We supply pneumatic components to builders of machining and welding fixtures. They want a pneumatic rotary clamp cylinder: its arm swings aside for loading, then turns over the workpiece and pulls down.

1. Volume is 3,000 a year. The complete unit, with arm, should cost us no more than 60 euros to make.
2. It joins our range as the 40 mm bore size. Theoretical clamp force, as the rod pulls in, is 525 N at 0.5 MPa and 1,050 N at 1 MPa, at a pad 50 mm from the cylinder's axis.
3. On the pull, the arm turns 90 degrees clockwise, seen from the rod end, over 15 mm. It then travels 10 mm straight. The swing is unobstructed, at up to 200 mm/s of rod speed.
4. On the straight travel, the arm holds its direction within 1 degree either way.
5. Air is 0.1 to 1 MPa, and proof pressure is 1.5 MPa.
6. Customers' plates have four holes on a 40 mm square. They mount the unit from either end, with M5 screws through it or M6 screws into it.
7. Both air connections take R 1/8 fittings on one side. The clamped arm points away from them, but customers must be able to refit it in quarter turns.
8. Customers add round 4 mm magnetic switches to sense both positions.
9. The body fits within 65 x 60 mm. With the arm down, the unit is at most 175 mm long at any pad setting.
10. The pad height adjusts by at least 12 mm and locks.
11. Mass is at most 1.1 kg, with arm.
12. It works among chips, coolant and weld spatter, at 5 to 60 degrees C.
13. Life is one million cycles. Seals can be changed in a customer's workshop with hand tools.

# The design

**What the force and the reach demand**

The bore gives 1,257 mm² of piston. The clamp force needs 525 / 0.5 = 1,050 mm² on the rod side, so the rod may take 207 mm², or 16.2 mm in diameter. I use 16 mm, which leaves 1,056 mm². A 20 mm rod would be stiffer but gives only 471 N.

The hard load is the offset, not the pull. At 1 MPa the pad puts 1,050 N x 50 mm = 52.5 N m into the rod. The arm's seat, the rod and its bearings all have to carry that.

**Turning the arm without a second drive**

A separate rotary drive would need its own seals and a spline that slides 25 mm. It would add pieces against the cost aim. The cylinder wouldn't get much shorter to make room for it within 175 mm, since the rod's bearings must stay well apart. Instead a fixed pin runs in a track on the rod, and the one air stroke does both motions.

Cutting the track into the plain 16 mm rod fails. With an 8 mm pin, the groove's edges lie only 6.9 mm from the axis. A floor at 5 mm with a 1.5 mm corner radius then leaves 0.4 mm of flank. I thicken the rod to a 25 mm cam, 35 mm long, with a track 5.5 mm deep. The pin then bears on 3.3 mm of flank.

A plain helix would turn 90 degrees in 15 mm at 48 degrees from the axis, but would stop the arm dead at the straight. I blend the junction at a 7 mm radius, which steepens the helix to 55.6 degrees. A second blend at the released end would push it to 76 degrees, so I leave that out.

Arm, bolt and nut have about 0.0003 kg m² of inertia. At 200 mm/s the blend's sharpest point slows them at 0.075 rad/mm² x 200² = 3,000 rad/s². That is 0.9 N m, or 0.9 / (0.0105 x cos 55.6°) = 150 N on the pin at the 10.5 mm track radius.

A blocked swing is far worse. With 1 MPa behind the piston, the pin sees 1,257 / sin 55.6° = 1,520 N in the helix. For steel on steel over 3.3 mm, contact pressure is about 2.1 GPa. The pin is therefore hardened 100Cr6, and the track is hardened 420 stainless.

The straight is 8.13 mm wide. Half its play, plus 0.05 mm of side play in the rod, gives 0.115 / 10.5 rad, or 0.6 degrees either way. The helix locates nothing and is 8.25 mm wide, so its play alone gives the released arm 1.2 degrees either way.

**Carrying the clamp moment**

A phosphor bronze bushing in the rod cover and an acetal ring on the piston take the moment as a couple. Their centres are 86 mm apart when fully retracted and 76 mm apart where the straight stroke begins. The worst reaction is 52.5 / 0.0764 = 690 N. On 10 mm of bushing bore that is 4.3 MPa.

The arm sits on the rod's end face, keyed by a slot over flats. Two pairs of flats allow the quarter-turn settings. The face has about 87 mm² and a section modulus of 262 mm³. Keeping it shut takes 52,500 / 262 x 87 + 1,050 = 18.5 kN. An M10 screw of class 010.9 gives 20 kN at 36 N m, but I allow for friction that shifts this by a quarter either way. The screw is therefore tightened to 48 N m, for 26.7 kN, and 20 kN remain at worst, before settling. A spanner across the arm must hold it meanwhile, or the guide pin takes up to 48 / 0.0105 = 4,570 N.

At the other end of the scatter the screw pulls 33.3 kN, or 574 MPa over its 58 mm². Its class yields at 900 MPa, or 720 MPa with a fifth taken off for the low head. The edge of the seat then bears 33,300 / 87 - 1,050 / 87 + 52,500 / 262 = 571 MPa. That rules out C45, which yields at 430 MPa even when quenched and tempered. The arm is milled from dearer 42CrMo4, quenched and tempered to yield at 600 MPa or more. The rod's unhardened end yields at 600 MPa.

**A body that customers can bolt, pipe and sense**

Mounting holes, ports and switches all ask for metal in different places along the whole length. Milling that outline from bar would cost machine time on every body. An extrusion carries the lobes, port rib and eight switch grooves. Even a 3,000 euro die adds only one euro a body in the first year. The cost aim decides this.

Aluminium 6063 also serves the mass limit. The body holds about 100 cm³ of metal, so steel would add about 0.5 kg and break the limit.

The flats leave a 5 mm wall, too thin for a port thread. The rib raises the port face to 31 mm from the axis, which gives 7.5 mm of thread and 2 mm of metal below the port. From each port, only a 3 mm hole enters the bore.

**Closing both ends without corner screws**

The corners belong to the customer's screws, so end covers can't use them. At the head end, the body keeps a 2 mm lip. A turned plate passes down the bore and slides into place behind the lip, and air and piston push it onto its seat. A press fit would need a press or puller for each new O-ring. The squeezed O-ring is enough to keep plate and bumper, 21 g in all, in place while the head port is vented. At proof pressure, 1,840 N over the lip's root gives 7.4 MPa in shear.

At the rod end, crimping would be cheap but couldn't be opened for new seals. A 42 mm circlip holds the rod cover. At proof pressure, a piston pushing on the cover puts 1,885 N on the groove, about 12 MPa. A cone-point screw in a sloping vee keyway draws the cover onto the circlip and stops it turning.

The guide pin sits in this cover, 3.5 mm from the middle of its load. From the body wall it would overhang about 10 mm. Its hole opens outside the cover's gasket, so the pin has its own O-ring.

A plain pin would need a puller to change that ring, so its head has an M4 thread, cut before hardening. The 0.04 mm press puts up to 166 MPa on 82 mm² of the head. At a friction of 0.2, drawing the pin takes 2.7 kN. That is 310 MPa in an M4 screw of class 8.8, which yields at 640 MPa.

**Pieces from bar, sheet and stock**

At 3,000 a year the round pieces are turned from bar, without moulds or casting dies. The two urethane bumpers are die cut from sheet. Seals, magnet, wear ring, circlip, coil scraper and standard screws are bought. The scraper stands outside the rod seal and keeps chips and spatter off it. A laser-cut stainless washer and a bent spring wire ring hold it in.

The magnet rides between the piston and an aluminium holder. There are no cables inside. Both hoses leave from the rib, opposite the clamped arm.

**Assembly and service**

1. Fit the gasket and bumper to the head plate and slide it onto the lip from the rod end.
2. Build the rod cover with bushing, pin, rod seal, gasket and scraper.
3. Fit bumper, holder, magnet and piston to the rod, with thread locker on the piston, then add its wear ring and seal.
4. Grease the track and slide the cover on, so that the pin enters the track's open end.
5. Slide this cartridge into the body, align its notch with the rib, then fit the circlip and set screw.
6. Fit the arm, then the clamp bolt with its nut.

For new rod and piston seals, the arm, set screw and circlip come off and the cartridge slides out. For the rod seal, the cover then slides off the rod, and its wire ring, washer and scraper come out.

For the guide pin's O-ring, an M4 screw draws the pin out of the bare cover, through a washer and a tube of 13 mm bore and 2 mm wall. The tube's end is filed to the cover's curve, or it would dent the edge of the gasket's groove. A vice and a short piece of bar press it back. For the head plate's O-ring, the plate is pushed from the head end, through the lip, and leaves the empty body at the rod end.

**Check against the brief**

1. Cost: not costed, so 60 euros isn't shown. The extrusion, ends without corner screws and sheet bumpers serve it. Pieces and assembly have to be costed before release.
2. Force: met in theory, 528 N and 1,056 N. Seal friction is to be measured. Whether the arm's seat stays shut at 1 MPa has to be worked out with settling, then tested, as its margin is thin.
3. Motion: 90 degrees over 15 mm, then 10 mm straight, met. Running at 200 mm/s is to be tested.
4. Direction: 0.6 degrees at both ends of the straight, at nominal sizes. The limit of 1 degree leaves 0.183 - 0.115 = 0.068 mm at the pin for tolerances and wear, which are still to be added up.
5. Pressure: the closures are lightly stressed, at 7.4 and 12 MPa in a body that yields at about 170 MPa. Running at 0.1 MPa and the proof pressure are to be tested.
6. Mounting: met at both ends. The four holes on a 40 mm square pass M5 at 5.2 mm and have 11 mm of M6 thread.
7. Connections and arm settings: met, with both ports on the rib and two pairs of flats. The ports have parallel Rp 1/8 threads, which take R 1/8 fittings.
8. Switches: the grooves fit. Switching is to be tested.
9. Size: met, 57 x 52 mm of 65 x 60 mm, and at most 155.4 mm of 175 mm.
10. Pad: met, 14.9 mm of setting for the 12 mm asked, locked by the nut.
11. Mass: met by estimate, about 0.95 kg.
12. Surroundings: to be tested. At 60 degrees C the pin's 0.04 mm press loses only 0.005 mm.
13. Life: to be tested, once the rod's fatigue under 52.5 N m has been worked out at its threaded arm end. Seal access: met for all seals. The head plate slides out, and an M4 screw draws the guide pin with 2.7 kN.

These weak spots remain. The unit can't be released without the instruction on vented air; the other spots stay open too:
- At the two ends of the friction scatter, the arm's seat has 8 % of spare preload and 5 % to yield, so the screw needs a torque wrench. Our instructions must give its 48 N m and the spanner on the arm. Settling of the seat and spring washer can still use up the margin at 1 MPa. If it takes more than the spare 1.5 kN, the screw must be tightened by a method with less scatter.
- The circlip groove leaves 0.8 mm of wall beside the switch grooves. Its local stress is to be calculated; if too high, flats and switch grooves must move outward.
- A swing blocked in the blend loads the pin harder than in the helix and may dent the track. Our instructions must demand a clear swing, and a look at the track after any blockage.
- On release, the arm's 0.12 J of swing energy reaches the bumper through the pin. That pin load isn't known yet; if it can dent the track, the rod bumper must be thicker.
- The clamp lets go when its air is vented. Our instructions must therefore tell fixture builders to fit a pilot-operated check valve with a hand vent at the rod port, which keeps the arm down until the head port gets air; it adds to the fixture's cost, and how long it holds is to be tested.

design.py (build123d, millimetres) builds the pieces and their assembly, and ends with product, the parts list, where each made piece names the folder of its shop programs. Its other words: bodies: what moves as one, the first standing still; joins: how the copies of a body hold; joints: a tree, each at 0 in the pose drawn; holds_by: the pair that keeps a setting, or hand, or load; flexible: thin and springy; stops: copies that meet at the end of a range; followers: pushed along until they touch; order: each copy with the way it comes from, and how far; show: about six seconds of the product at work; stands: false if it is held, hung or bolted down; mounted: what a wall, door or bench holds; pushed: stays until it is moved on; in_place: wound, tied or threaded where it sits; carries: the load of its use; yearly: how many are made in a year; spec: the ratings, loads, sizes and flows of such a product; turn: leaves its place by turning; drives: what moves each axis; tools: tool points with their payload.

FILE: design.py
"""Pneumatic rotary clamp cylinder: 40 mm bore, a quarter turn clockwise over 15 mm, then 10 mm of straight clamp stroke."""

from math import asin, atan2, cos, degrees, hypot, radians, sin, sqrt, tan

from build123d import *


# Each piece stands on its own Z axis, with +X toward the port rib. Names that end in _AT are distances from the head face.

# Ratings
BORE = 40
ROD = 16
CLAMP_STROKE = 10
SWING_STROKE = 15
STROKE = CLAMP_STROKE + SWING_STROKE
SWING = 90
CLAMP_FORCE = 525  # N at 0.5 MPa
PEAK_FORCE = 1050  # N at 1 MPa

# Fits, on diameter, and edge breaks
RUNNING = 0.05
LOCATING = 0.04
ANODISED = 0.08
PRESS = 0.07
PIN_PRESS = 0.04
END_ROOM = 0.5
EDGE = 0.3
CHAMFER = 0.5
LEAD_IN = 1.2  # cone that a seal rides over
LEAD_ANGLE = 20
LEAD_RISE = LEAD_IN * tan(radians(LEAD_ANGLE))

# Body
BODY_LENGTH = 95
BODY_FLATS = 50
HOLE_PITCH = 40
LOBE_R = 6
AXIS_HEIGHT = HOLE_PITCH / 2 + LOBE_R
RIB_TOP = 31
RIB_WIDTH = 16
RIB_ROOT = 17.5
PROFILE_R = 0.4
SWITCH_D = 4.5
SWITCH_MOUTH = 3.5
SWITCH_OUT = 22.4
SWITCH_SIDE = 11.8
MOUNT_HOLE = 5.2  # passes M5
MOUNT_THREAD = 6  # M6 at both ends
MOUNT_THREAD_DEPTH = 11
MOUNT_CBORE = 10
MOUNT_CBORE_DEPTH = 7
LIP_D = 37
RECESS = 1.5
LIP = 2  # turned from the solid; air and piston both push the head plate onto it
PLATE_SEAT_D = 39.5  # under the bore, so that the head plate passes down it freely
PLATE_LEAD_IN = (BORE - PLATE_SEAT_D) / 2 / tan(radians(LEAD_ANGLE))
SEAT_D = 42  # for the rod cover
FLANGE_D = SEAT_D - ANODISED
SPIGOT_D = BORE - ANODISED
PORT_THREAD = 9.728
PORT_PITCH = 0.907
PORT_THREAD_DEPTH = 7.5
PORT_CORE = 8.6
PORT_DEPTH = 9
ORIFICE = 3

# Static O-rings, squeezed by a fifth
CORD = 1.5
CORD_DEPTH = 1.2
CORD_GROOVE = 2.1
GASKET_BORE = 37.5
GASKET_ROOT = BORE - 2 * CORD_DEPTH
HEAD_GASKET_BORE = 37
HEAD_GASKET_ROOT = PLATE_SEAT_D - 2 * CORD_DEPTH
GASKET_LAND = 1.5

# Head plate and its bumper
PLATE_THICK = 7
PLATE_D = PLATE_SEAT_D - ANODISED  # slides, so that its O-ring can be changed by hand
PLATE_BOSS = LIP - RECESS
PLATE_BOSS_D = LIP_D - 0.4
PLATE_GROOVE_FROM = PLATE_BOSS + GASKET_LAND
PLATE_SEAT_END_AT = RECESS + PLATE_THICK - EDGE
HEAD_BUMPER_D = 24
HEAD_BUMPER_THICK = 4
HEAD_BUMPER_SUNK = 2.5
HEAD_BUMPER_LIP = 1
BUMPER_GRIP = 1
HEAD_BUMPER_SEAT = HEAD_BUMPER_D - BUMPER_GRIP
HEAD_BUMPER_UNDERCUT = 23.6

# Piston
PISTON_AT = RECESS + PLATE_THICK - HEAD_BUMPER_SUNK + HEAD_BUMPER_THICK
PISTON_D = 39.5
PISTON_LENGTH = 16
PISTON_THREAD = 10
PISTON_PITCH = 1.25
PILOT_D = 12
PILOT_DEPTH = 2
SEAL_FROM = 2.5
SEAL_GROOVE = 3.25
SEAL_ROOT = 32
SEAL_WIDTH = 3
SEAL_HEIGHT = 4.6
SEAL_WAIST = 1.5
WEAR_FROM = 8
WEAR_WIDTH = 6
WEAR_GROOVE = 6.2
WEAR_THICK = 1.5
WEAR_PLAY = 0.15
WEAR_ROOT = BORE - WEAR_PLAY - 2 * WEAR_THICK
WEAR_GAP = 1.5
SPANNER_HOLE = 4
SPANNER_DEPTH = 3
SPANNER_PITCH = 24

# Magnet, its holder and the rod-side bumper
HOLDER_AT = PISTON_AT + PISTON_LENGTH
HOLDER_LENGTH = 6
MAGNET_D = 39
MAGNET_BORE = 30
MAGNET_THICK = 4
MAGNET_PLAY = 0.4
HUB_LENGTH = MAGNET_THICK + 0.2  # the piston bears on the hub, not on the magnet
SHOULDER_AT = HOLDER_AT + HOLDER_LENGTH
ROD_BUMPER_D = 34
ROD_BUMPER_THICK = 2

# Rod cover
NOSE_D = 32
NOSE_LENGTH = 30
NOSE_END_AT = BODY_LENGTH + NOSE_LENGTH
# What of the rod cover lies inside the body, and its bores
COVER_AT = SHOULDER_AT + ROD_BUMPER_THICK + STROKE
COVER_LENGTH = NOSE_END_AT - COVER_AT
STOP_D = 33
STOP_LENGTH = 2.5
AIR_NOTCH = 4
FLANGE_AT = 81.5
STEP_AT = FLANGE_AT - 0.2  # the cover rests on this step while the circlip goes in
CIRCLIP_AT = 90.5
CAVITY_D = 25.6
BUSH_AT = 102
BUSH_D = 20
BUSH_BORE = ROD + 0.04  # as bored; it closes to 16 as it is pressed in
BUSH_LENGTH = 11
LAND_D = 16.5
ROD_SEAL_AT = 114.5
GLAND_D = 22
GLAND_WIDTH = 4.5
ROD_SEAL_WIDTH = 4
ROD_SEAL_FLARE = 0.25
SCRAPER_AT = 120
SCRAPER_THICK = 2
SCRAPER_WASHER_THICK = 0.5
SCRAPER_WASHER_BORE = 17
SCRAPER_PLAY = 0.3
WIRE_AT = SCRAPER_AT + SCRAPER_THICK + SCRAPER_WASHER_THICK
WIRE = 1.2
WIRE_GROOVE = 1.5
WIRE_ARC = 320

# Circlip of the low-lug form in a DIN 472 groove for a 42 mm bore
CIRCLIP_D = 44.5
CIRCLIP_THICK = 1.75
CIRCLIP_GROOVE = 1.85
CIRCLIP_GROOVE_AT = CIRCLIP_AT + CIRCLIP_THICK - CIRCLIP_GROOVE
CIRCLIP_BACK = 4
CIRCLIP_OFFSET = 0.8
CIRCLIP_EYE = 2
CIRCLIP_GAP = 40

# Ports and set screw along the rib
HEAD_PORT_AT = PISTON_AT
ROD_PORT_AT = COVER_AT + STOP_LENGTH - ORIFICE / 2
SET_SCREW_AT = 86.5
SET_SCREW = 5
SET_SCREW_PITCH = 0.8
SET_SCREW_LENGTH = 12
SET_SCREW_TIP = 1.2
SET_SCREW_KEY = 2.5
# The screw's cone bears on both flanks of a vee keyway in the cover. The keyway rises toward the circlip, so the screw
# wedges the cover onto that ring, which takes the air load
KEYWAY_APEX = 18.3  # from the cylinder's axis, under the screw
KEYWAY_SLOPE = 30
KEYWAY_TAKE_UP = 0.8  # ring, groove and screw hole stray by 0.3 in all
KEY_NOTCH = AIR_NOTCH  # a tube key turns the cover by this notch until it stands at the middle of the rib
KEY_NOTCH_FLOOR = 17.5

# Guide pin, pressed into the rod cover down to its shoulder
PIN_AT = 72.5
PIN_TIP = 8
PIN_HEAD = 10
PIN_PASS = 8.2
PIN_MOUTH = 12
PIN_TIP_R = 8.2  # these three from the cylinder's axis; the tip passes over the journal
PIN_SEAT_R = 13.7
PIN_TOP_R = 19.3
PIN_RING_FROM = 1.8
PIN_RING_BORE = 7.5
PIN_DRAW = 4  # M4 thread by which a screw draws the pin out
PIN_DRAW_PITCH = 0.7
PIN_DRAW_DEPTH = 5
PIN_DRILL_DEPTH = 7
PIN_LEAD_RISE = EDGE * tan(radians(LEAD_ANGLE))

# Piston rod
ROD_AT = PISTON_AT + END_ROOM
JOURNAL_D = ROD - RUNNING
ROD_PILOT_D = PILOT_D - LOCATING
RELIEF_D = 8.2
RELIEF_LENGTH = 2.5
PILOT_AT = HOLDER_AT - PILOT_DEPTH + END_ROOM
COLLAR_D = 18
COLLAR_R = 1.5
CAM_AT = 40.5
CAM_END_AT = 75.5
CAM_D = 25
TRACK_WIDTH = PIN_TIP + 0.13  # of the straight; with the rod's side play, the clamped arm turns 0.6 degrees either way
HELIX_WIDTH = PIN_TIP + 0.25  # locates nothing, and leaves room for the quench
TRACK_DEPTH = 5.5
TRACK_FILLET = 1.5  # lies below the pin, which bears on 3.3 mm of straight flank or more
TRACK_BLEND = 7
TRACK_OVERRUN = 10  # degrees past the swing, so that the bumper stops the rod and the pin doesn't
TRACK_MOUTH_R = 2  # the cutter's run-out in the wheel relief
TRACK_FLOOR = CAM_D / 2 - TRACK_DEPTH
TRACK_R = (TRACK_FLOOR + TRACK_FILLET + CAM_D / 2) / 2
TRACK_AROUND = TRACK_R * radians(SWING)
HELIX_ANGLE = atan2(TRACK_AROUND - TRACK_BLEND, SWING_STROKE) + asin(TRACK_BLEND / hypot(TRACK_AROUND - TRACK_BLEND, SWING_STROKE))
BLEND_RUN = TRACK_BLEND * HELIX_ANGLE
SWING_RUN = BLEND_RUN + (SWING_STROKE - TRACK_BLEND * sin(HELIX_ANGLE)) / cos(HELIX_ANGLE)
TRACK_RUN = SWING_RUN + TRACK_R * radians(TRACK_OVERRUN) / sin(HELIX_ANGLE)
RELEASED_PLAY = round(degrees((HELIX_WIDTH - PIN_TIP) / 2 / cos(HELIX_ANGLE) / TRACK_R), 1)  # either way, of the released arm
WHEEL_RELIEF_D = 15.5
WHEEL_RELIEF = 2.5
WHEEL_RELIEF_R = 0.5
ROD_LEAD_IN = 0.7  # short, to leave the arm a wide seat
ROD_END_D = JOURNAL_D - 2 * ROD_LEAD_IN * tan(radians(LEAD_ANGLE))
ROD_FLATS = 14  # two pairs, so that the arm goes on in four directions
ROD_FLATS_LENGTH = 6.5
FLATS_PLAY = 0.06
FLATS_LEDGE = 0.4
FLATS_RAMP = 30  # degrees; lifts the lip of the rod seal from the flats onto the journal
ROD_THREAD_DEPTH = 15
ROD_DRILL_DEPTH = 20

# Arm
REACH = 50
ARM_AT = 129.5
ARM_THICK = 17.5
ARM_TIP_THICK = 15.5
ARM_WIDTH = 21
ARM_HEEL = 13
ARM_TIP = 61.5
TAPER_FROM = 30
ARM_THICK_AT_BOLT = ARM_THICK - (ARM_THICK - ARM_TIP_THICK) * (REACH - TAPER_FROM) / (ARM_TIP - TAPER_FROM)
ARM_R = 1.5
SLOT_DEPTH = 3.5
ROD_END_AT = ARM_AT + SLOT_DEPTH
ROD_LENGTH = ROD_END_AT - ROD_AT

# M10 of the arm screw and the clamp bolt
M10 = 10
M10_PITCH = 1.5
M10_CORE = M10 - M10_PITCH
M10_CLEAR = 10.5

# Arm screw DIN 7984 and spring washer DIN 7980; 48 N m gives at least 20 kN, which keeps the arm's seat shut at 1 MPa
ARM_CBORE = 17
ARM_CBORE_DEPTH = 8.5
SCREW_HEAD = 16
SCREW_HEAD_HEIGHT = 6
SCREW_LENGTH = 20
SCREW_KEY = 7
SCREW_KEY_DEPTH = 4.5
SPRING_WASHER_BORE = 10.2
SPRING_WASHER_THICK = 2.5
SPRING_WASHER_GAP = 1
SPRING_WASHER_AT = ARM_AT + ARM_THICK - ARM_CBORE_DEPTH

# Clamp bolt with its round pad, and lock nut
BOLT_AT = 104.5
BOLT_FLATS = 16
BOLT_HEAD = 5.5
BOLT_LENGTH = 35
BOLT_FACE = 15
BOLT_RELIEF_D = 7.7  # DIN 76 undercut for M10
BOLT_RELIEF = 3
HEX_CLEAR = 19  # clear of the corners of head and nut
HEX_BEVEL = (HEX_CLEAR - BOLT_FACE) / 2 * tan(radians(30))
BOLT_POINT = 1
BOLT_CLOCK = 30
BOLT_TURNS_OUT = 3  # leaves one diameter of thread in the arm
PAD_D = 13
PAD_PROUD = 1.5
PAD_R = 0.8
NUT_THICK = 8.4
NUT_GAP = 0.7  # the nut is run back to the head until the bolt has been set
NUT_AT = BOLT_AT + BOLT_HEAD + NUT_GAP
NUT_CLOCK = 8
NUT_RUN = (ARM_AT - NUT_AT - NUT_THICK) / M10_PITCH * 360

LABEL_R = 1
LABEL_AT = BODY_LENGTH / 2
LABEL_LENGTH = 28
LABEL_WIDTH = 14
LABEL_THICK = 0.2


def steps(*bands):
    """Half section of a turned shape; each band is (diameter, from, to)."""
    with BuildSketch(Plane.XZ) as section:
        for d, start, end in bands:
            with Locations((0, start)):
                Rectangle(d / 2, end - start, align=Align.MIN)
    return section.sketch


def groove(root, start, width):
    """Half section of a groove in an outside diameter."""
    with BuildSketch(Plane.XZ) as section:
        with Locations((root / 2, start)):
            Rectangle(BORE / 2, width, align=Align.MIN)
    return section.sketch


def outline(*corners):
    """Half section through corners (radius, height)."""
    with BuildSketch(Plane.XZ) as section:
        Polygon(*corners, align=None)
    return section.sketch


def rims(piece, *places):
    """The round edges at each (diameter, height)."""
    rounds = piece.edges().filter_by(GeomType.CIRCLE)
    return [e for e in rounds for d, z in places if abs(e.radius - d / 2) < 1e-3 and abs(e.arc_center.Z - z) < 1e-3]


def rib_side(radius, z):
    """A plane that faces the port rib, at that distance from the axis."""
    return Plane(origin=(radius, 0, z), x_dir=(0, 1, 0), z_dir=(1, 0, 0))


UP = (Align.CENTER, Align.CENTER, Align.MIN)
DOWN = (Align.CENTER, Align.CENTER, Align.MAX)


def body_profile():
    """Outside of the extrusion: four lobes, the port rib and eight switch grooves."""
    with BuildSketch() as profile:
        Rectangle(BODY_FLATS, HOLE_PITCH)
        Rectangle(HOLE_PITCH, BODY_FLATS)
        with GridLocations(HOLE_PITCH, HOLE_PITCH, 2, 2):
            Circle(LOBE_R)
        Polygon((BODY_FLATS / 2, -RIB_ROOT / 2), (RIB_TOP, -RIB_WIDTH / 2), (RIB_TOP, RIB_WIDTH / 2), (BODY_FLATS / 2, RIB_ROOT / 2), align=None)
        with PolarLocations(SWITCH_OUT, 4):
            with Locations((0, SWITCH_SIDE), (0, -SWITCH_SIDE)):
                Circle(SWITCH_D / 2, mode=Mode.SUBTRACT)
                Rectangle(SWITCH_D, SWITCH_MOUTH, align=(Align.MIN, Align.CENTER), mode=Mode.SUBTRACT)
        fillet(profile.vertices(), PROFILE_R)
    return profile.sketch


def make_body():
    with BuildPart() as body:
        extrude(body_profile(), BODY_LENGTH)
        # Lip, head plate seat, bore, rod cover seat and circlip groove
        revolve(steps((LIP_D, 0, LIP), (PLATE_SEAT_D, LIP, PLATE_SEAT_END_AT), (BORE, PLATE_SEAT_END_AT + PLATE_LEAD_IN, STEP_AT),
                      (SEAT_D, STEP_AT, BODY_LENGTH), (CIRCLIP_D, CIRCLIP_GROOVE_AT, CIRCLIP_GROOVE_AT + CIRCLIP_GROOVE)), Axis.Z, mode=Mode.SUBTRACT)
        with Locations((0, 0, PLATE_SEAT_END_AT)):
            Cone(PLATE_SEAT_D / 2, BORE / 2, PLATE_LEAD_IN, align=UP, mode=Mode.SUBTRACT)
        with Locations((0, 0, STEP_AT)):
            Cone(BORE / 2, BORE / 2 + LEAD_RISE, LEAD_IN, align=DOWN, mode=Mode.SUBTRACT)
        chamfer(rims(body, (LIP_D, 0), (SEAT_D, BODY_LENGTH)), CHAMFER)
        # Mounting holes
        with Locations(Plane.XY.offset(BODY_LENGTH), Plane.YX):
            with GridLocations(HOLE_PITCH, HOLE_PITCH, 2, 2):
                CounterBoreHole(MOUNT_HOLE / 2, MOUNT_CBORE / 2, MOUNT_CBORE_DEPTH, BODY_LENGTH / 2)
                Hole(MOUNT_THREAD / 2, MOUNT_CBORE_DEPTH + MOUNT_THREAD_DEPTH)
        # Ports
        with Locations(rib_side(RIB_TOP, HEAD_PORT_AT), rib_side(RIB_TOP, ROD_PORT_AT)):
            CounterBoreHole(ORIFICE / 2, PORT_CORE / 2, PORT_DEPTH, RIB_TOP / 2)
            CounterSinkHole(PORT_THREAD / 2, PORT_THREAD / 2 + EDGE, PORT_THREAD_DEPTH, 90)
        # Set screw
        with Locations(rib_side(RIB_TOP, SET_SCREW_AT)):
            CounterSinkHole(SET_SCREW / 2, SET_SCREW / 2 + EDGE, RIB_TOP / 2, 90)
    return body.part


def make_head_plate():
    with BuildPart() as plate:
        # Boss that shows inside the lip, and the sliding rim behind it
        revolve(steps((PLATE_BOSS_D, 0, PLATE_BOSS), (PLATE_D, PLATE_BOSS, PLATE_THICK)), Axis.Z)
        revolve(groove(HEAD_GASKET_ROOT, PLATE_GROOVE_FROM, CORD_GROOVE), Axis.Z, mode=Mode.SUBTRACT)
        with Locations((0, 0, PLATE_THICK)):
            Hole(HEAD_BUMPER_SEAT / 2, HEAD_BUMPER_SUNK)
        # Undercut in which the bumper spreads behind the lip
        revolve(steps((HEAD_BUMPER_UNDERCUT, PLATE_THICK - HEAD_BUMPER_SUNK, PLATE_THICK - HEAD_BUMPER_LIP)), Axis.Z, mode=Mode.SUBTRACT)
        chamfer(rims(plate, (PLATE_BOSS_D, 0), (PLATE_D, PLATE_BOSS), (PLATE_D, PLATE_THICK), (HEAD_BUMPER_SEAT, PLATE_THICK)), EDGE)
    return plate.part


def make_head_bumper():
    with BuildPart() as bumper:
        with BuildSketch():
            Circle(HEAD_BUMPER_D / 2)
        extrude(amount=HEAD_BUMPER_THICK)
    return bumper.part


def make_rod_bumper():
    with BuildPart() as bumper:
        with BuildSketch():
            Circle(ROD_BUMPER_D / 2)
            Circle((COLLAR_D - BUMPER_GRIP) / 2, mode=Mode.SUBTRACT)
        extrude(amount=ROD_BUMPER_THICK)
    return bumper.part


def make_piston():
    with BuildPart() as piston:
        revolve(steps((PISTON_D, 0, PISTON_LENGTH)), Axis.Z)
        revolve(groove(SEAL_ROOT, SEAL_FROM, SEAL_GROOVE), Axis.Z, mode=Mode.SUBTRACT)
        revolve(groove(WEAR_ROOT, WEAR_FROM, WEAR_GROOVE), Axis.Z, mode=Mode.SUBTRACT)
        with Locations((0, 0, PISTON_LENGTH)):
            CounterBoreHole(PISTON_THREAD / 2, PILOT_D / 2, PILOT_DEPTH)
        chamfer(rims(piston, (PISTON_D, 0), (PISTON_D, PISTON_LENGTH)), CHAMFER)
        chamfer(rims(piston, (PILOT_D, PISTON_LENGTH), (PISTON_THREAD, 0)), EDGE)
        # Holes for a pin spanner
        with Locations(Plane.YX):
            with PolarLocations(SPANNER_PITCH / 2, 2):
                Hole(SPANNER_HOLE / 2, SPANNER_DEPTH)
    return piston.part


def make_magnet_holder():
    hub = MAGNET_BORE - MAGNET_PLAY
    with BuildPart() as holder:
        revolve(steps((hub, 0, HUB_LENGTH), (MAGNET_D, HUB_LENGTH, HOLDER_LENGTH)), Axis.Z)
        Hole(PILOT_D / 2)
        chamfer(rims(holder, (hub, 0), (MAGNET_D, HOLDER_LENGTH), (PILOT_D, 0), (PILOT_D, HOLDER_LENGTH)), EDGE)
    return holder.part


def make_rod_cover():
    shoulder, nose, bush, gland, scraper, wire = (at - COVER_AT for at in (FLANGE_AT, CIRCLIP_AT, BUSH_AT, ROD_SEAL_AT, SCRAPER_AT, WIRE_AT))
    rise = tan(radians(KEYWAY_SLOPE))
    deep_end = rib_side(KEYWAY_APEX - KEYWAY_TAKE_UP * rise, SET_SCREW_AT - KEYWAY_TAKE_UP - COVER_AT)
    vee_high, vee_half = SET_SCREW * sqrt(1 + rise ** 2), SET_SCREW * sqrt(1 - rise ** 2)
    with BuildPart() as cover:
        # Stop, spigot, flange and nose
        revolve(steps((STOP_D, 0, STOP_LENGTH), (SPIGOT_D, STOP_LENGTH, shoulder), (FLANGE_D, shoulder, nose), (NOSE_D, nose, COVER_LENGTH)), Axis.Z)
        revolve(groove(GASKET_ROOT, STOP_LENGTH + GASKET_LAND, CORD_GROOVE), Axis.Z, mode=Mode.SUBTRACT)
        # Room for the cam, bushing seat, seal gland, scraper recess and wire ring groove
        revolve(steps((LAND_D, 0, COVER_LENGTH), (CAVITY_D, 0, bush), (BUSH_D, bush, bush + BUSH_LENGTH), (GLAND_D, gland, gland + GLAND_WIDTH),
                      (GLAND_D, scraper, COVER_LENGTH), (GLAND_D + WIRE, wire, wire + WIRE_GROOVE)), Axis.Z, mode=Mode.SUBTRACT)
        chamfer(rims(cover, (SPIGOT_D, STOP_LENGTH), (NOSE_D, COVER_LENGTH), (BUSH_D, bush)), CHAMFER)
        chamfer(rims(cover, (STOP_D, 0), (CAVITY_D, 0), (FLANGE_D, shoulder), (GLAND_D, COVER_LENGTH)), EDGE)
        # Guide pin seat
        with Locations(rib_side(BORE / 2, PIN_AT - COVER_AT)):
            CounterBoreHole(PIN_PASS / 2, PIN_HEAD / 2, BORE / 2 - PIN_SEAT_R, BORE / 2)
            Cone(PIN_HEAD / 2, PIN_MOUTH / 2, (PIN_MOUTH - PIN_HEAD) / 2, align=DOWN, mode=Mode.SUBTRACT)
        # Keyway for the set screw: a cone at its deep end, and a vee that runs up the slope from it
        with Locations(deep_end):
            Cone(0, SET_SCREW, SET_SCREW, rotation=(0, 0, 90), align=UP, mode=Mode.SUBTRACT)
        with BuildSketch(Plane(deep_end.origin, x_dir=(1, 0, rise), z_dir=(-rise, 0, 1))):
            Polygon((0, 0), (vee_high, -vee_half), (vee_high, vee_half), align=None)
        extrude(amount=nose - shoulder, dir=(rise, 0, 1), mode=Mode.SUBTRACT)
        # Notch for the tube key
        with BuildSketch(rib_side(KEY_NOTCH_FLOOR, nose)):
            Circle(KEY_NOTCH / 2)
        extrude(amount=FLANGE_D / 2, mode=Mode.SUBTRACT)
        # Notch that lets air past the bumper
        with BuildSketch(Plane.YZ):
            Circle(AIR_NOTCH / 2)
        extrude(amount=STOP_D, mode=Mode.SUBTRACT)
    return cover.part


def make_bushing():
    with BuildPart() as bushing:
        revolve(steps((BUSH_D + PRESS, 0, BUSH_LENGTH)), Axis.Z)
        Hole(BUSH_BORE / 2)
        chamfer(bushing.edges().filter_by(GeomType.CIRCLE), CHAMFER)
    return bushing.part


def track_plane(run, radius=TRACK_R):
    """The plane square to the cam track at that radius, so far along it from the end of the straight; its X points outward from the rod's axis."""
    lean = min(max(run, 0), BLEND_RUN) / TRACK_BLEND
    beyond = run - lean * TRACK_BLEND
    along = TRACK_BLEND * sin(lean) + beyond * cos(lean)
    turn = -(TRACK_BLEND * (1 - cos(lean)) + beyond * sin(lean)) / TRACK_R
    around = sin(lean) * radius / TRACK_R
    return Plane(origin=(0, 0, PIN_AT - CLAMP_STROKE - along - ROD_AT), x_dir=(cos(turn), sin(turn), 0),
                 z_dir=(sin(turn) * around, -cos(turn) * around, -cos(lean)))


def track_width(run):
    """The track opens through the blend from the straight's width to the helix's."""
    closed = 1 - min(max(run, 0), BLEND_RUN) / BLEND_RUN
    return HELIX_WIDTH - (HELIX_WIDTH - TRACK_WIDTH) * closed ** 2


def track_section(run, half=False):
    with BuildSketch() as section:
        with Locations((TRACK_FLOOR, 0)):
            RectangleRounded(TRACK_DEPTH + TRACK_FILLET, track_width(run), TRACK_FILLET, align=(Align.MIN, Align.CENTER))
        if half:
            split(bisect_by=Plane.ZX)
    return track_plane(run) * section.face()


def track_sections(start, end, count):
    return [track_section(start + (end - start) * k / (count - 1)) for k in range(count)]


def track_straight():
    """The straight run; it opens at the end of the cam, where the guide pin enters."""
    with BuildPart() as straight:
        with BuildSketch(rib_side(TRACK_FLOOR, CAM_END_AT + TRACK_MOUTH_R - ROD_AT)):
            RectangleRounded(TRACK_WIDTH, CAM_END_AT - CAM_AT, TRACK_MOUTH_R, align=(Align.CENTER, Align.MAX))
        extrude(amount=TRACK_DEPTH + TRACK_FILLET)
        fillet(straight.faces().sort_by(Axis.X)[0].edges(), TRACK_FILLET)
        split(bisect_by=track_plane(0), keep=Keep.BOTTOM)
    return straight.part


def make_piston_rod():
    spigot, shoulder, cam, cam_end = (at - ROD_AT for at in (PILOT_AT, SHOULDER_AT, CAM_AT, CAM_END_AT))
    track_end = track_plane(TRACK_RUN)
    flat, ledge = (ROD_FLATS - FLATS_PLAY) / 2, ROD_LENGTH - ROD_FLATS_LENGTH
    with BuildPart() as rod:
        revolve(steps((PISTON_THREAD, 0, spigot - RELIEF_LENGTH), (RELIEF_D, spigot - RELIEF_LENGTH, spigot), (ROD_PILOT_D, spigot, shoulder),
                      (COLLAR_D, shoulder, cam), (CAM_D, cam, cam_end), (WHEEL_RELIEF_D, cam_end, cam_end + WHEEL_RELIEF),
                      (JOURNAL_D, cam_end + WHEEL_RELIEF, ROD_LENGTH - ROD_LEAD_IN)), Axis.Z)
        with Locations((0, 0, ROD_LENGTH)):
            Cone(JOURNAL_D / 2, ROD_END_D / 2, ROD_LEAD_IN, align=DOWN)
        chamfer(rims(rod, (PISTON_THREAD, 0)), BOLT_POINT)
        chamfer(rims(rod, (CAM_D, cam), (CAM_D, cam_end)), CHAMFER)
        chamfer(rims(rod, (ROD_PILOT_D, spigot), (COLLAR_D, shoulder)), EDGE)
        fillet(rims(rod, (COLLAR_D, cam)), COLLAR_R)
        fillet(rims(rod, (WHEEL_RELIEF_D, cam_end)), WHEEL_RELIEF_R)
        # Cam track: straight, blend, helix and round end
        add(track_straight(), mode=Mode.SUBTRACT)
        loft(track_sections(0, BLEND_RUN, 7), mode=Mode.SUBTRACT)
        loft(track_sections(BLEND_RUN, TRACK_RUN, 13), mode=Mode.SUBTRACT)
        revolve(track_section(TRACK_RUN, half=True), Axis(track_end.origin, track_end.x_dir), 180, mode=Mode.SUBTRACT)
        # Flats and thread for the arm
        for pair in (Plane.XZ, Plane.YZ):
            with BuildSketch(pair):
                Polygon((flat, ROD_LENGTH), (flat, ledge), (flat + FLATS_LEDGE, ledge),
                        (ROD, ledge - (ROD - flat - FLATS_LEDGE) / tan(radians(FLATS_RAMP))), (ROD, ROD_LENGTH), align=None)
                mirror(about=Plane.YZ)
            extrude(amount=ROD, both=True, mode=Mode.SUBTRACT)
        with Locations((0, 0, ROD_LENGTH)):
            Hole(M10_CORE / 2, ROD_DRILL_DEPTH)
            CounterSinkHole(M10 / 2, M10_CLEAR / 2, ROD_THREAD_DEPTH, 90)
    return rod.part


def make_guide_pin():
    head, seat, top = PIN_HEAD + PIN_PRESS, PIN_SEAT_R - PIN_TIP_R, PIN_TOP_R - PIN_TIP_R
    with BuildPart() as pin:
        revolve(steps((PIN_TIP, 0, seat), (head, seat, top)), Axis.Z)
        revolve(groove(PIN_HEAD - 2 * CORD_DEPTH, seat + PIN_RING_FROM, CORD_GROOVE), Axis.Z, mode=Mode.SUBTRACT)
        # Lead-ins, so that neither land shaves its aluminium seat
        for land in (seat, seat + PIN_RING_FROM + CORD_GROOVE):
            revolve(outline((head / 2 - PIN_LEAD_RISE, land), (head / 2, land), (head / 2, land + EDGE)), Axis.Z, mode=Mode.SUBTRACT)
        fillet(rims(pin, (PIN_TIP, 0)), EDGE)
        chamfer(rims(pin, (head, top)), EDGE)
        # Thread for drawing the pin out
        with Locations((0, 0, top)):
            Hole((PIN_DRAW - PIN_DRAW_PITCH) / 2, PIN_DRILL_DEPTH)
            CounterSinkHole(PIN_DRAW / 2, PIN_DRAW / 2 + EDGE, PIN_DRAW_DEPTH, 90)
    return pin.part


def make_scraper_washer():
    with BuildPart() as washer:
        with BuildSketch():
            Circle((GLAND_D - SCRAPER_PLAY) / 2)
            Circle(SCRAPER_WASHER_BORE / 2, mode=Mode.SUBTRACT)
        extrude(amount=SCRAPER_WASHER_THICK)
    return washer.part


def make_wire_ring():
    with BuildPart() as ring:
        with BuildSketch(Plane.XZ):
            with Locations((GLAND_D / 2, 0)):
                Circle(WIRE / 2)
        revolve(axis=Axis.Z, revolution_arc=WIRE_ARC)
    return ring.part


def make_arm():
    with BuildPart() as arm:
        with BuildSketch(Plane.XZ):
            Polygon((-ARM_TIP, 0), (ARM_HEEL, 0), (ARM_HEEL, ARM_THICK), (-TAPER_FROM, ARM_THICK), (-ARM_TIP, ARM_TIP_THICK), align=None)
        extrude(amount=ARM_WIDTH / 2, both=True)
        fillet(arm.edges(), ARM_R)
        # Slot for the rod's flats, with lead-ins
        with BuildSketch(Plane.XZ):
            Rectangle(ROD_FLATS, 2 * SLOT_DEPTH)
            Trapezoid(ROD_FLATS + 2 * CHAMFER, CHAMFER, 45, align=(Align.CENTER, Align.MIN))
        extrude(amount=ARM_WIDTH, both=True, mode=Mode.SUBTRACT)
        with Locations((0, 0, ARM_THICK)):
            CounterBoreHole(M10_CLEAR / 2, ARM_CBORE / 2, ARM_CBORE_DEPTH)
        chamfer(rims(arm, (ARM_CBORE, ARM_THICK)), EDGE)
        with Locations(Plane((-REACH, 0, 0), z_dir=(0, 0, -1))):
            CounterSinkHole(M10 / 2, M10 / 2 + EDGE, ARM_THICK, 90)
    return arm.part


def hex_bevels(height):
    """Half section that bevels the corners of a hexagon on both faces."""
    return outline((0, 0), (BOLT_FACE / 2, 0), (HEX_CLEAR / 2, HEX_BEVEL), (HEX_CLEAR / 2, height - HEX_BEVEL), (BOLT_FACE / 2, height), (0, height))


def make_clamp_bolt():
    with BuildPart() as bolt:
        with BuildSketch():
            RegularPolygon(BOLT_FLATS / 2, 6, major_radius=False)
        extrude(amount=BOLT_HEAD)
        revolve(hex_bevels(BOLT_HEAD), Axis.Z, mode=Mode.INTERSECT)
        revolve(steps((BOLT_RELIEF_D, BOLT_HEAD, BOLT_HEAD + BOLT_RELIEF), (M10, BOLT_HEAD + BOLT_RELIEF, BOLT_HEAD + BOLT_LENGTH)), Axis.Z)
        chamfer(rims(bolt, (M10, BOLT_HEAD + BOLT_LENGTH)), BOLT_POINT)
        revolve(steps((PAD_D, -PAD_PROUD, 0)), Axis.Z)
        fillet(rims(bolt, (PAD_D, -PAD_PROUD)), PAD_R)
    return bolt.part


# Bought parts


def make_o_ring(bore):
    with BuildPart() as ring:
        Torus((bore + CORD) / 2, CORD / 2)
    return ring.part


def make_piston_seal():
    with BuildPart() as seal:
        with BuildSketch(Plane.XZ):
            with Locations(((SEAL_ROOT + BORE) / 4, 0)):
                SlotOverall(SEAL_HEIGHT, SEAL_WIDTH)
                with GridLocations(0, SEAL_WIDTH, 1, 2):
                    Circle((SEAL_WIDTH - SEAL_WAIST) / 2, mode=Mode.SUBTRACT)
        revolve(axis=Axis.Z)
    return seal.part


def make_rod_seal():
    """U-cup with its lips free, toward the pressure."""
    inner, outer, lip = ROD / 2 - ROD_SEAL_FLARE, GLAND_D / 2 + ROD_SEAL_FLARE, ROD_SEAL_WIDTH / 4
    with BuildPart() as seal:
        revolve(outline((inner, lip / 2), (inner + lip, 0), ((inner + outer) / 2, 2 * lip), (outer - lip, 0), (outer, lip / 2),
                        (outer - 2 * ROD_SEAL_FLARE, ROD_SEAL_WIDTH), (inner + 2 * ROD_SEAL_FLARE, ROD_SEAL_WIDTH)), Axis.Z)
    return seal.part


def make_coil_scraper():
    with BuildPart() as scraper:
        revolve(steps((GLAND_D - SCRAPER_PLAY, 0, SCRAPER_THICK)), Axis.Z)
        Hole(ROD / 2)
        chamfer(rims(scraper, (GLAND_D - SCRAPER_PLAY, 0), (ROD, 0)), CHAMFER)
    return scraper.part


def make_wear_ring():
    with BuildPart() as ring:
        with BuildSketch():
            Circle(WEAR_ROOT / 2 + WEAR_THICK)
            Circle(WEAR_ROOT / 2, mode=Mode.SUBTRACT)
            Rectangle(WEAR_GAP, BORE, align=(Align.CENTER, Align.MIN), mode=Mode.SUBTRACT)
        extrude(amount=WEAR_WIDTH)
    return ring.part


def make_magnet():
    with BuildPart() as magnet:
        revolve(steps((MAGNET_D, 0, MAGNET_THICK)), Axis.Z)
        Hole(MAGNET_BORE / 2)
        chamfer(magnet.edges().filter_by(GeomType.CIRCLE), EDGE)
    return magnet.part


def make_circlip():
    half_gap = CIRCLIP_D * tan(radians(CIRCLIP_GAP / 2))
    with BuildPart() as circlip:
        with BuildSketch():
            Circle(CIRCLIP_D / 2)
            with Locations((-CIRCLIP_OFFSET, 0)):
                Circle(CIRCLIP_D / 2 - CIRCLIP_BACK + CIRCLIP_OFFSET, mode=Mode.SUBTRACT)
            Polygon((0, 0), (-CIRCLIP_D, half_gap), (-CIRCLIP_D, -half_gap), align=None, mode=Mode.SUBTRACT)
            with PolarLocations((CIRCLIP_D - CIRCLIP_BACK - EDGE) / 2, 2, 180 - CIRCLIP_GAP / 2, CIRCLIP_GAP, endpoint=True):
                Circle(CIRCLIP_BACK / 2)
                Circle(CIRCLIP_EYE / 2, mode=Mode.SUBTRACT)
        extrude(amount=CIRCLIP_THICK)
    return circlip.part


def make_set_screw():
    with BuildPart() as screw:
        revolve(steps((SET_SCREW, 0, SET_SCREW_LENGTH)), Axis.Z)
        chamfer(rims(screw, (SET_SCREW, 0)), (SET_SCREW - SET_SCREW_TIP) / 2)
        chamfer(rims(screw, (SET_SCREW, SET_SCREW_LENGTH)), CHAMFER)
        with BuildSketch(Plane.XY.offset(SET_SCREW_LENGTH)):
            RegularPolygon(SET_SCREW_KEY / 2, 6, major_radius=False)
        extrude(amount=-SET_SCREW_KEY, mode=Mode.SUBTRACT)
    return screw.part


def make_arm_screw():
    with BuildPart() as screw:
        revolve(steps((M10, -SCREW_LENGTH, 0), (SCREW_HEAD, 0, SCREW_HEAD_HEIGHT)), Axis.Z)
        chamfer(rims(screw, (M10, -SCREW_LENGTH), (SCREW_HEAD, SCREW_HEAD_HEIGHT)), CHAMFER)
        with BuildSketch(Plane.XY.offset(SCREW_HEAD_HEIGHT)):
            RegularPolygon(SCREW_KEY / 2, 6, major_radius=False)
        extrude(amount=-SCREW_KEY_DEPTH, mode=Mode.SUBTRACT)
    return screw.part


def make_spring_washer():
    """Pressed flat under the arm screw."""
    with BuildPart() as washer:
        with BuildSketch():
            Circle(SCREW_HEAD / 2)
            Circle(SPRING_WASHER_BORE / 2, mode=Mode.SUBTRACT)
            Rectangle(SPRING_WASHER_GAP, SCREW_HEAD, align=(Align.CENTER, Align.MIN), mode=Mode.SUBTRACT)
        extrude(amount=SPRING_WASHER_THICK)
    return washer.part


def make_lock_nut():
    with BuildPart() as nut:
        with BuildSketch():
            RegularPolygon(BOLT_FLATS / 2, 6, major_radius=False)
        extrude(amount=NUT_THICK)
        revolve(hex_bevels(NUT_THICK), Axis.Z, mode=Mode.INTERSECT)
        Hole(M10 / 2)
    return nut.part


def make_name_plate():
    with BuildPart() as plate:
        with BuildSketch():
            RectangleRounded(LABEL_WIDTH, LABEL_LENGTH, LABEL_R)
        extrude(amount=-LABEL_THICK)
    return plate.part


def on_axis(at):
    return Location(Plane(origin=(0, at, AXIS_HEIGHT), x_dir=(-1, 0, 0), z_dir=(0, 1, 0)))


def on_bolt(at, clock=0):
    return on_axis(at) * Location((-REACH, 0, 0), (0, 0, clock))


def in_rib(at, radius):
    return on_axis(at) * Location(rib_side(radius, 0))


if __name__ == "__main__":
    assembly = Compound(children=[
        on_axis(0) * make_body(),  # Body-1
        on_axis(RECESS) * make_head_plate(),  # Head plate-1
        on_axis(RECESS + PLATE_GROOVE_FROM + CORD_GROOVE / 2) * make_o_ring(HEAD_GASKET_BORE),  # Head gasket-1
        on_axis(PISTON_AT - HEAD_BUMPER_THICK) * make_head_bumper(),  # Head bumper-1
        on_axis(COVER_AT) * make_rod_cover(),  # Rod cover-1
        on_axis(COVER_AT + STOP_LENGTH + GASKET_LAND + CORD_GROOVE / 2) * make_o_ring(GASKET_BORE),  # Gasket-1
        on_axis(BUSH_AT) * make_bushing(),  # Bushing-1
        on_axis(ROD_SEAL_AT + GLAND_WIDTH - ROD_SEAL_WIDTH) * make_rod_seal(),  # Rod seal-1
        on_axis(SCRAPER_AT) * make_coil_scraper(),  # Coil scraper-1
        on_axis(SCRAPER_AT + SCRAPER_THICK) * make_scraper_washer(),  # Scraper washer-1
        on_axis(WIRE_AT + WIRE / 2) * make_wire_ring(),  # Wire ring-1
        in_rib(PIN_AT, PIN_TIP_R) * make_guide_pin(),  # Guide pin-1
        in_rib(PIN_AT, PIN_SEAT_R + PIN_RING_FROM + CORD_GROOVE / 2) * make_o_ring(PIN_RING_BORE),  # Pin O-ring-1
        on_axis(CIRCLIP_AT) * make_circlip(),  # Circlip-1
        in_rib(SET_SCREW_AT, KEYWAY_APEX + SET_SCREW_TIP / 2) * make_set_screw(),  # Set screw-1
        Location((0, LABEL_AT, AXIS_HEIGHT - BODY_FLATS / 2)) * make_name_plate(),  # Name plate-1
        on_axis(ROD_AT) * make_piston_rod(),  # Piston rod-1
        on_axis(PISTON_AT) * make_piston(),  # Piston-1
        on_axis(PISTON_AT + SEAL_FROM + SEAL_GROOVE / 2) * make_piston_seal(),  # Piston seal-1
        on_axis(PISTON_AT + WEAR_FROM + (WEAR_GROOVE - WEAR_WIDTH) / 2) * make_wear_ring(),  # Wear ring-1
        on_axis(HOLDER_AT) * make_magnet_holder(),  # Magnet holder-1
        on_axis(HOLDER_AT) * make_magnet(),  # Magnet-1
        on_axis(SHOULDER_AT) * make_rod_bumper(),  # Rod bumper-1
        on_axis(ARM_AT) * make_arm(),  # Arm-1
        on_axis(SPRING_WASHER_AT) * make_spring_washer(),  # Spring washer-1
        on_axis(SPRING_WASHER_AT + SPRING_WASHER_THICK) * make_arm_screw(),  # Arm screw-1
        on_bolt(BOLT_AT, BOLT_CLOCK) * make_clamp_bolt(),  # Clamp bolt-1
        on_bolt(NUT_AT, NUT_CLOCK) * make_lock_nut(),  # Lock nut-1
    ])


def thread(male, d, pitch, start, end, x=0):
    return {"male": male, "d": d, "pitch": pitch, "from": [x, 0, start], "to": [x, 0, end]}


OUT, BACK, RIB = [0, 1, 0], [0, -1, 0], [-1, 0, 0]
BOLT_SETTING = 720
PAD_FACE = [REACH, BOLT_AT - PAD_PROUD, AXIS_HEIGHT]

product = {
    "name": "Pneumatic rotary clamp cylinder, 40 mm bore",
    "yearly": 3000,
    "pieces": {
        "Body": {"folder": "body", "material": "aluminium 6063-T6", "finish": "aluminium"},
        "Head plate": {"folder": "head_plate", "material": "aluminium 6061-T6", "finish": "aluminium"},
        "Rod cover": {"folder": "rod_cover", "material": "aluminium 6061-T6", "finish": "aluminium"},
        "Bushing": {"folder": "bushing", "material": "phosphor bronze", "finish": "bronze"},
        # The rod's bar is bought quenched and tempered (1.4021 +QT800, yield 600 MPa), which its unhardened end keeps
        "Piston rod": {"folder": "piston_rod", "material": "stainless steel 420", "finish": "stainless steel",
                       "threads": [thread(True, PISTON_THREAD, PISTON_PITCH, 0, PILOT_AT - RELIEF_LENGTH - ROD_AT),
                                   thread(False, M10, M10_PITCH, ROD_LENGTH, ROD_LENGTH - ROD_THREAD_DEPTH)]},
        "Guide pin": {"folder": "guide_pin", "material": "bearing steel 100Cr6", "finish": "steel",
                      "threads": [thread(False, PIN_DRAW, PIN_DRAW_PITCH, PIN_TOP_R - PIN_TIP_R, PIN_TOP_R - PIN_TIP_R - PIN_DRAW_DEPTH)]},
        "Piston": {"folder": "piston", "material": "aluminium 6061-T6", "finish": "aluminium",
                   "threads": [thread(False, PISTON_THREAD, PISTON_PITCH, PISTON_LENGTH - PILOT_DEPTH, 0)]},
        "Magnet holder": {"folder": "magnet_holder", "material": "aluminium 6061-T6", "finish": "aluminium"},
        "Head bumper": {"folder": "head_bumper", "material": "rubber", "finish": "#c8923c rubber"},  # urethane rubber sheet
        "Rod bumper": {"folder": "rod_bumper", "material": "rubber", "finish": "#c8923c rubber"},  # urethane rubber sheet
        "Scraper washer": {"folder": "scraper_washer", "material": "stainless steel 304", "finish": "stainless steel"},
        "Wire ring": {"folder": "wire_ring", "material": "spring steel", "finish": "blackened steel", "flexible": True},
        # The arm's rolled bar is bought quenched and tempered (42CrMo4 +QT, yield 600 MPa or more) for its seat on the rod
        "Arm": {"folder": "arm", "material": "alloy steel 42CrMo4", "finish": "blackened steel",
                "threads": [thread(False, M10, M10_PITCH, 0, ARM_THICK_AT_BOLT, -REACH)]},
        "Clamp bolt": {"folder": "clamp_bolt", "material": "alloy steel 42CrMo4", "finish": "nickel",
                       "threads": [thread(True, M10, M10_PITCH, BOLT_HEAD + BOLT_LENGTH, BOLT_HEAD + BOLT_RELIEF)]},
        "Gasket": {"bought": f"ORING {GASKET_BORE}x{CORD}", "material": "rubber NBR"},
        "Head gasket": {"bought": f"ORING {HEAD_GASKET_BORE}x{CORD}", "material": "rubber NBR"},
        "Pin O-ring": {"bought": f"ORING {PIN_RING_BORE}x{CORD}", "material": "rubber NBR"},
        "Piston seal": {"bought": "double-acting pneumatic piston seal 40 x 32 x 3, NBR", "material": "rubber NBR", "finish": "black rubber", "grams": 1.4},
        "Rod seal": {"bought": "pneumatic U-cup rod seal 16 x 22 x 4, NBR", "material": "rubber NBR", "finish": "black rubber", "grams": 0.7},
        "Coil scraper": {"bought": "coil scraper for a 16 mm rod", "material": "phosphor bronze", "finish": "bronze", "grams": 2.5},
        "Wear ring": {"bought": "split piston guide ring 40 x 37 x 6", "material": "acetal (POM)", "finish": "white plastic", "grams": 1.5, "flexible": True},
        "Magnet": {"bought": "bonded ferrite ring magnet 39 x 30 x 4, axial", "material": "ferrite", "finish": "dark grey plastic", "grams": 7},
        "Circlip": {"bought": "internal circlip 42 x 1.75, low lugs, for a DIN 472 groove", "material": "spring steel", "finish": "blackened steel",
                    "grams": 5.5, "flexible": True},
        "Set screw": {"bought": "cone point set screw M5 x 12, ISO 4027, with locking patch", "material": "alloy steel 42CrMo4", "finish": "blackened steel",
                      "grams": 1.3, "threads": [thread(True, SET_SCREW, SET_SCREW_PITCH, SET_SCREW_LENGTH, (SET_SCREW - SET_SCREW_TIP) / 2)]},
        "Arm screw": {"bought": "low head socket screw M10 x 20, DIN 7984, class 010.9, with locking patch", "material": "alloy steel 42CrMo4",
                      "finish": "blackened steel", "grams": 18, "threads": [thread(True, M10, M10_PITCH, 0, -SCREW_LENGTH)]},
        "Spring washer": {"bought": "spring washer 10, DIN 7980", "material": "spring steel", "finish": "blackened steel", "grams": 2.3},
        "Lock nut": {"bought": "ISO4032 M10", "material": "cold-heading steel C10C", "finish": "nickel"},
        "Name plate": {"bought": "self-adhesive aluminium foil label 28 x 14", "material": "aluminium 1050-H14", "finish": "aluminium", "grams": 0.2},
    },
    "bodies": {
        "housing": ["Body-1"],
        "rod": ["Piston rod-1", "Piston-1", "Piston seal-1", "Wear ring-1", "Magnet holder-1", "Magnet-1", "Rod bumper-1",
                "Arm-1", "Spring washer-1", "Arm screw-1"],
        "bolt": ["Clamp bolt-1"],
        "nut": ["Lock nut-1"],
    },
    "joins": [
        ["Head gasket-1", "Body-1", "press"],  # its squeeze holds the sliding head plate while the head port is vented
        ["Head bumper-1", "Head plate-1", "press"],
        ["Bushing-1", "Rod cover-1", "press"],
        ["Guide pin-1", "Rod cover-1", "press"],
        ["Wire ring-1", "Rod cover-1", "snap"],
        ["Circlip-1", "Body-1", "snap"],
        ["Name plate-1", "Body-1", "glue"],
        ["Piston-1", "Piston rod-1", "glue"],  # thread locker, which also seals the thread
        ["Wear ring-1", "Piston-1", "snap"],
        ["Rod bumper-1", "Piston rod-1", "press"],
    ],
    "joints": [
        {"name": "stroke", "type": "turn-slide", "on": "housing", "moves": "rod", "at": [0, BUSH_AT, AXIS_HEIGHT], "axis": OUT,
         "range": {"slide": [0, STROKE], "turn": [0, SWING + RELEASED_PLAY]}},
        {"name": "bolt", "type": "screw", "on": "rod", "moves": "bolt", "at": [REACH, ARM_AT, AXIS_HEIGHT], "axis": OUT, "pitch": M10_PITCH,
         "range": [-360 * BOLT_TURNS_OUT, NUT_RUN],
         "holds_by": ["Lock nut-1", "Arm-1"]},  # only once the nut is tightened on the arm; as delivered it stands at the head
        {"name": "nut", "type": "screw", "on": "bolt", "moves": "nut", "at": [REACH, NUT_AT, AXIS_HEIGHT], "axis": OUT, "pitch": M10_PITCH,
         "range": [0, NUT_RUN]},
    ],
    # The fixed guide pin turns the rod by both flanks of the cam track.
    "followers": [{"joint": "stroke.turn", "between": ["Piston rod-1", "Guide pin-1"], "pushed": True}],
    "stops": [
        {"joint": "stroke.slide", "at": 0, "between": ["Piston-1", "Head bumper-1"]},
        {"joint": "stroke.slide", "at": STROKE, "between": ["Rod bumper-1", "Rod cover-1"]},
        {"joint": "bolt", "at": NUT_RUN, "between": ["Lock nut-1", "Arm-1"]},
        {"joint": "nut", "at": NUT_RUN, "between": ["Lock nut-1", "Arm-1"]},
    ],
    # Supply: air at 0.1 to 1 MPa from the fixture's 5/2 valve. The rod port clamps and the head port releases; nothing inside is electric.
    "drives": [{"joint": "stroke.slide", "by": ["Body-1", "Piston-1"], "rated": CLAMP_FORCE, "peak": PEAK_FORCE, "speed": 200, "brake": False}],
    "tools": [{"on": "Clamp bolt-1", "at": PAD_FACE, "payload_kg": round(CLAMP_FORCE / 9.81, 1)}],
    "order": [
        {"put": ["Body-1"]},
        {"group": "head", "steps": [
            {"put": ["Head plate-1"]},
            {"put": ["Head gasket-1"], "from": BACK, "travel": 15},
            {"put": ["Head bumper-1"], "from": OUT, "travel": 15}]},
        {"put": ["@head"], "from": OUT, "travel": 100},
        {"group": "cartridge", "steps": [
            {"put": ["Piston rod-1"]},
            {"put": ["Rod bumper-1"], "from": BACK, "travel": 35},
            {"put": ["Magnet holder-1"], "from": BACK, "travel": 35},
            {"put": ["Magnet-1"], "from": BACK, "travel": 35},
            {"put": ["Piston-1"], "from": BACK, "travel": 30},
            {"put": ["Wear ring-1"], "from": BACK, "travel": 25},
            {"put": ["Piston seal-1"], "from": BACK, "travel": 20},
            {"group": "cover", "steps": [
                {"put": ["Rod cover-1"]},
                {"put": ["Bushing-1"], "from": BACK, "travel": 65},
                {"group": "pin", "steps": [
                    {"put": ["Guide pin-1"]},
                    {"put": ["Pin O-ring-1"], "from": RIB, "travel": 10}]},
                {"put": ["@pin"], "from": RIB, "travel": 25},
                {"put": ["Rod seal-1"], "from": OUT, "travel": 20},
                {"put": ["Gasket-1"], "from": BACK, "travel": 20},
                {"put": ["Coil scraper-1"], "from": OUT, "travel": 20},
                {"put": ["Scraper washer-1"], "from": OUT, "travel": 20},
                {"put": ["Wire ring-1"], "in_place": "opened"}]},  # squeezed shut, pushed into the nose and let spring open
            {"put": ["@cover"], "from": OUT, "travel": 85}]},  # the pin enters the open end of the greased track
        {"put": ["@cartridge"], "from": OUT, "travel": 100},
        {"put": ["Circlip-1"], "from": OUT, "travel": 55},
        {"put": ["Set screw-1"], "from": RIB, "travel": 25},
        {"put": ["Arm-1"], "from": OUT, "travel": 20},
        {"put": ["Spring washer-1"], "from": OUT, "travel": 20},
        {"put": ["Arm screw-1"], "from": OUT, "travel": 35},
        {"group": "clamp bolt", "steps": [
            {"put": ["Clamp bolt-1"]},
            {"put": ["Lock nut-1"], "from": OUT, "travel": 45}]},
        {"put": ["@clamp bolt"], "from": BACK, "travel": 25},
        {"put": ["Name plate-1"], "from": [0, 0, -1], "travel": 10},
    ],
    "show": [
        {"move": {"bolt": BOLT_SETTING, "nut": NUT_RUN - BOLT_SETTING}, "seconds": 1},
        {"move": {"stroke.slide": CLAMP_STROKE}, "seconds": 0.5, "steady": True},
        {"move": {"stroke.slide": STROKE}, "seconds": 2.2, "steady": True},
        {"move": {"stroke.slide": CLAMP_STROKE}, "seconds": 2.2, "steady": True},
        {"move": {"stroke.slide": 0}, "seconds": 0.7},
    ],
    "carries": [{"on": ["Clamp bolt-1"], "newtons": PEAK_FORCE, "way": OUT}],
    "stands": False,
    "mounted": ["Body-1"],
    "spec": {
        "size": [RIB_TOP + ARM_TIP, ARM_AT + ARM_THICK, 2 * AXIS_HEIGHT],
        "grams": 835,
        "mates": [["Body-1", "G1/8"], ["Body-1", f"holes {HOLE_PITCH}"]],
        "work": [{"drive": "stroke.slide", "by": "fluid", "out": "stroke.slide", "travel": STROKE, "rated": CLAMP_FORCE},
                 {"drive": "stroke.slide", "by": "fluid", "out": "stroke.turn", "travel": SWING, "rated": CLAMP_FORCE}],
        "loads": [{"in": "Body-1", "bar": 15}, {"on": "Clamp bolt-1", "newtons": PEAK_FORCE, "way": OUT, "at": PAD_FACE}],
        "flows": [
            {"of": "air", "bar": 10, "in": [2 - RIB_TOP, HEAD_PORT_AT, AXIS_HEIGHT], "out": [ROD, PISTON_AT - CHAMFER, AXIS_HEIGHT]},
            {"of": "air", "bar": 10, "in": [2 - RIB_TOP, ROD_PORT_AT, AXIS_HEIGHT], "out": [(BORE + STOP_D) / 4, ROD_PORT_AT, AXIS_HEIGHT]},
        ],
    },
}
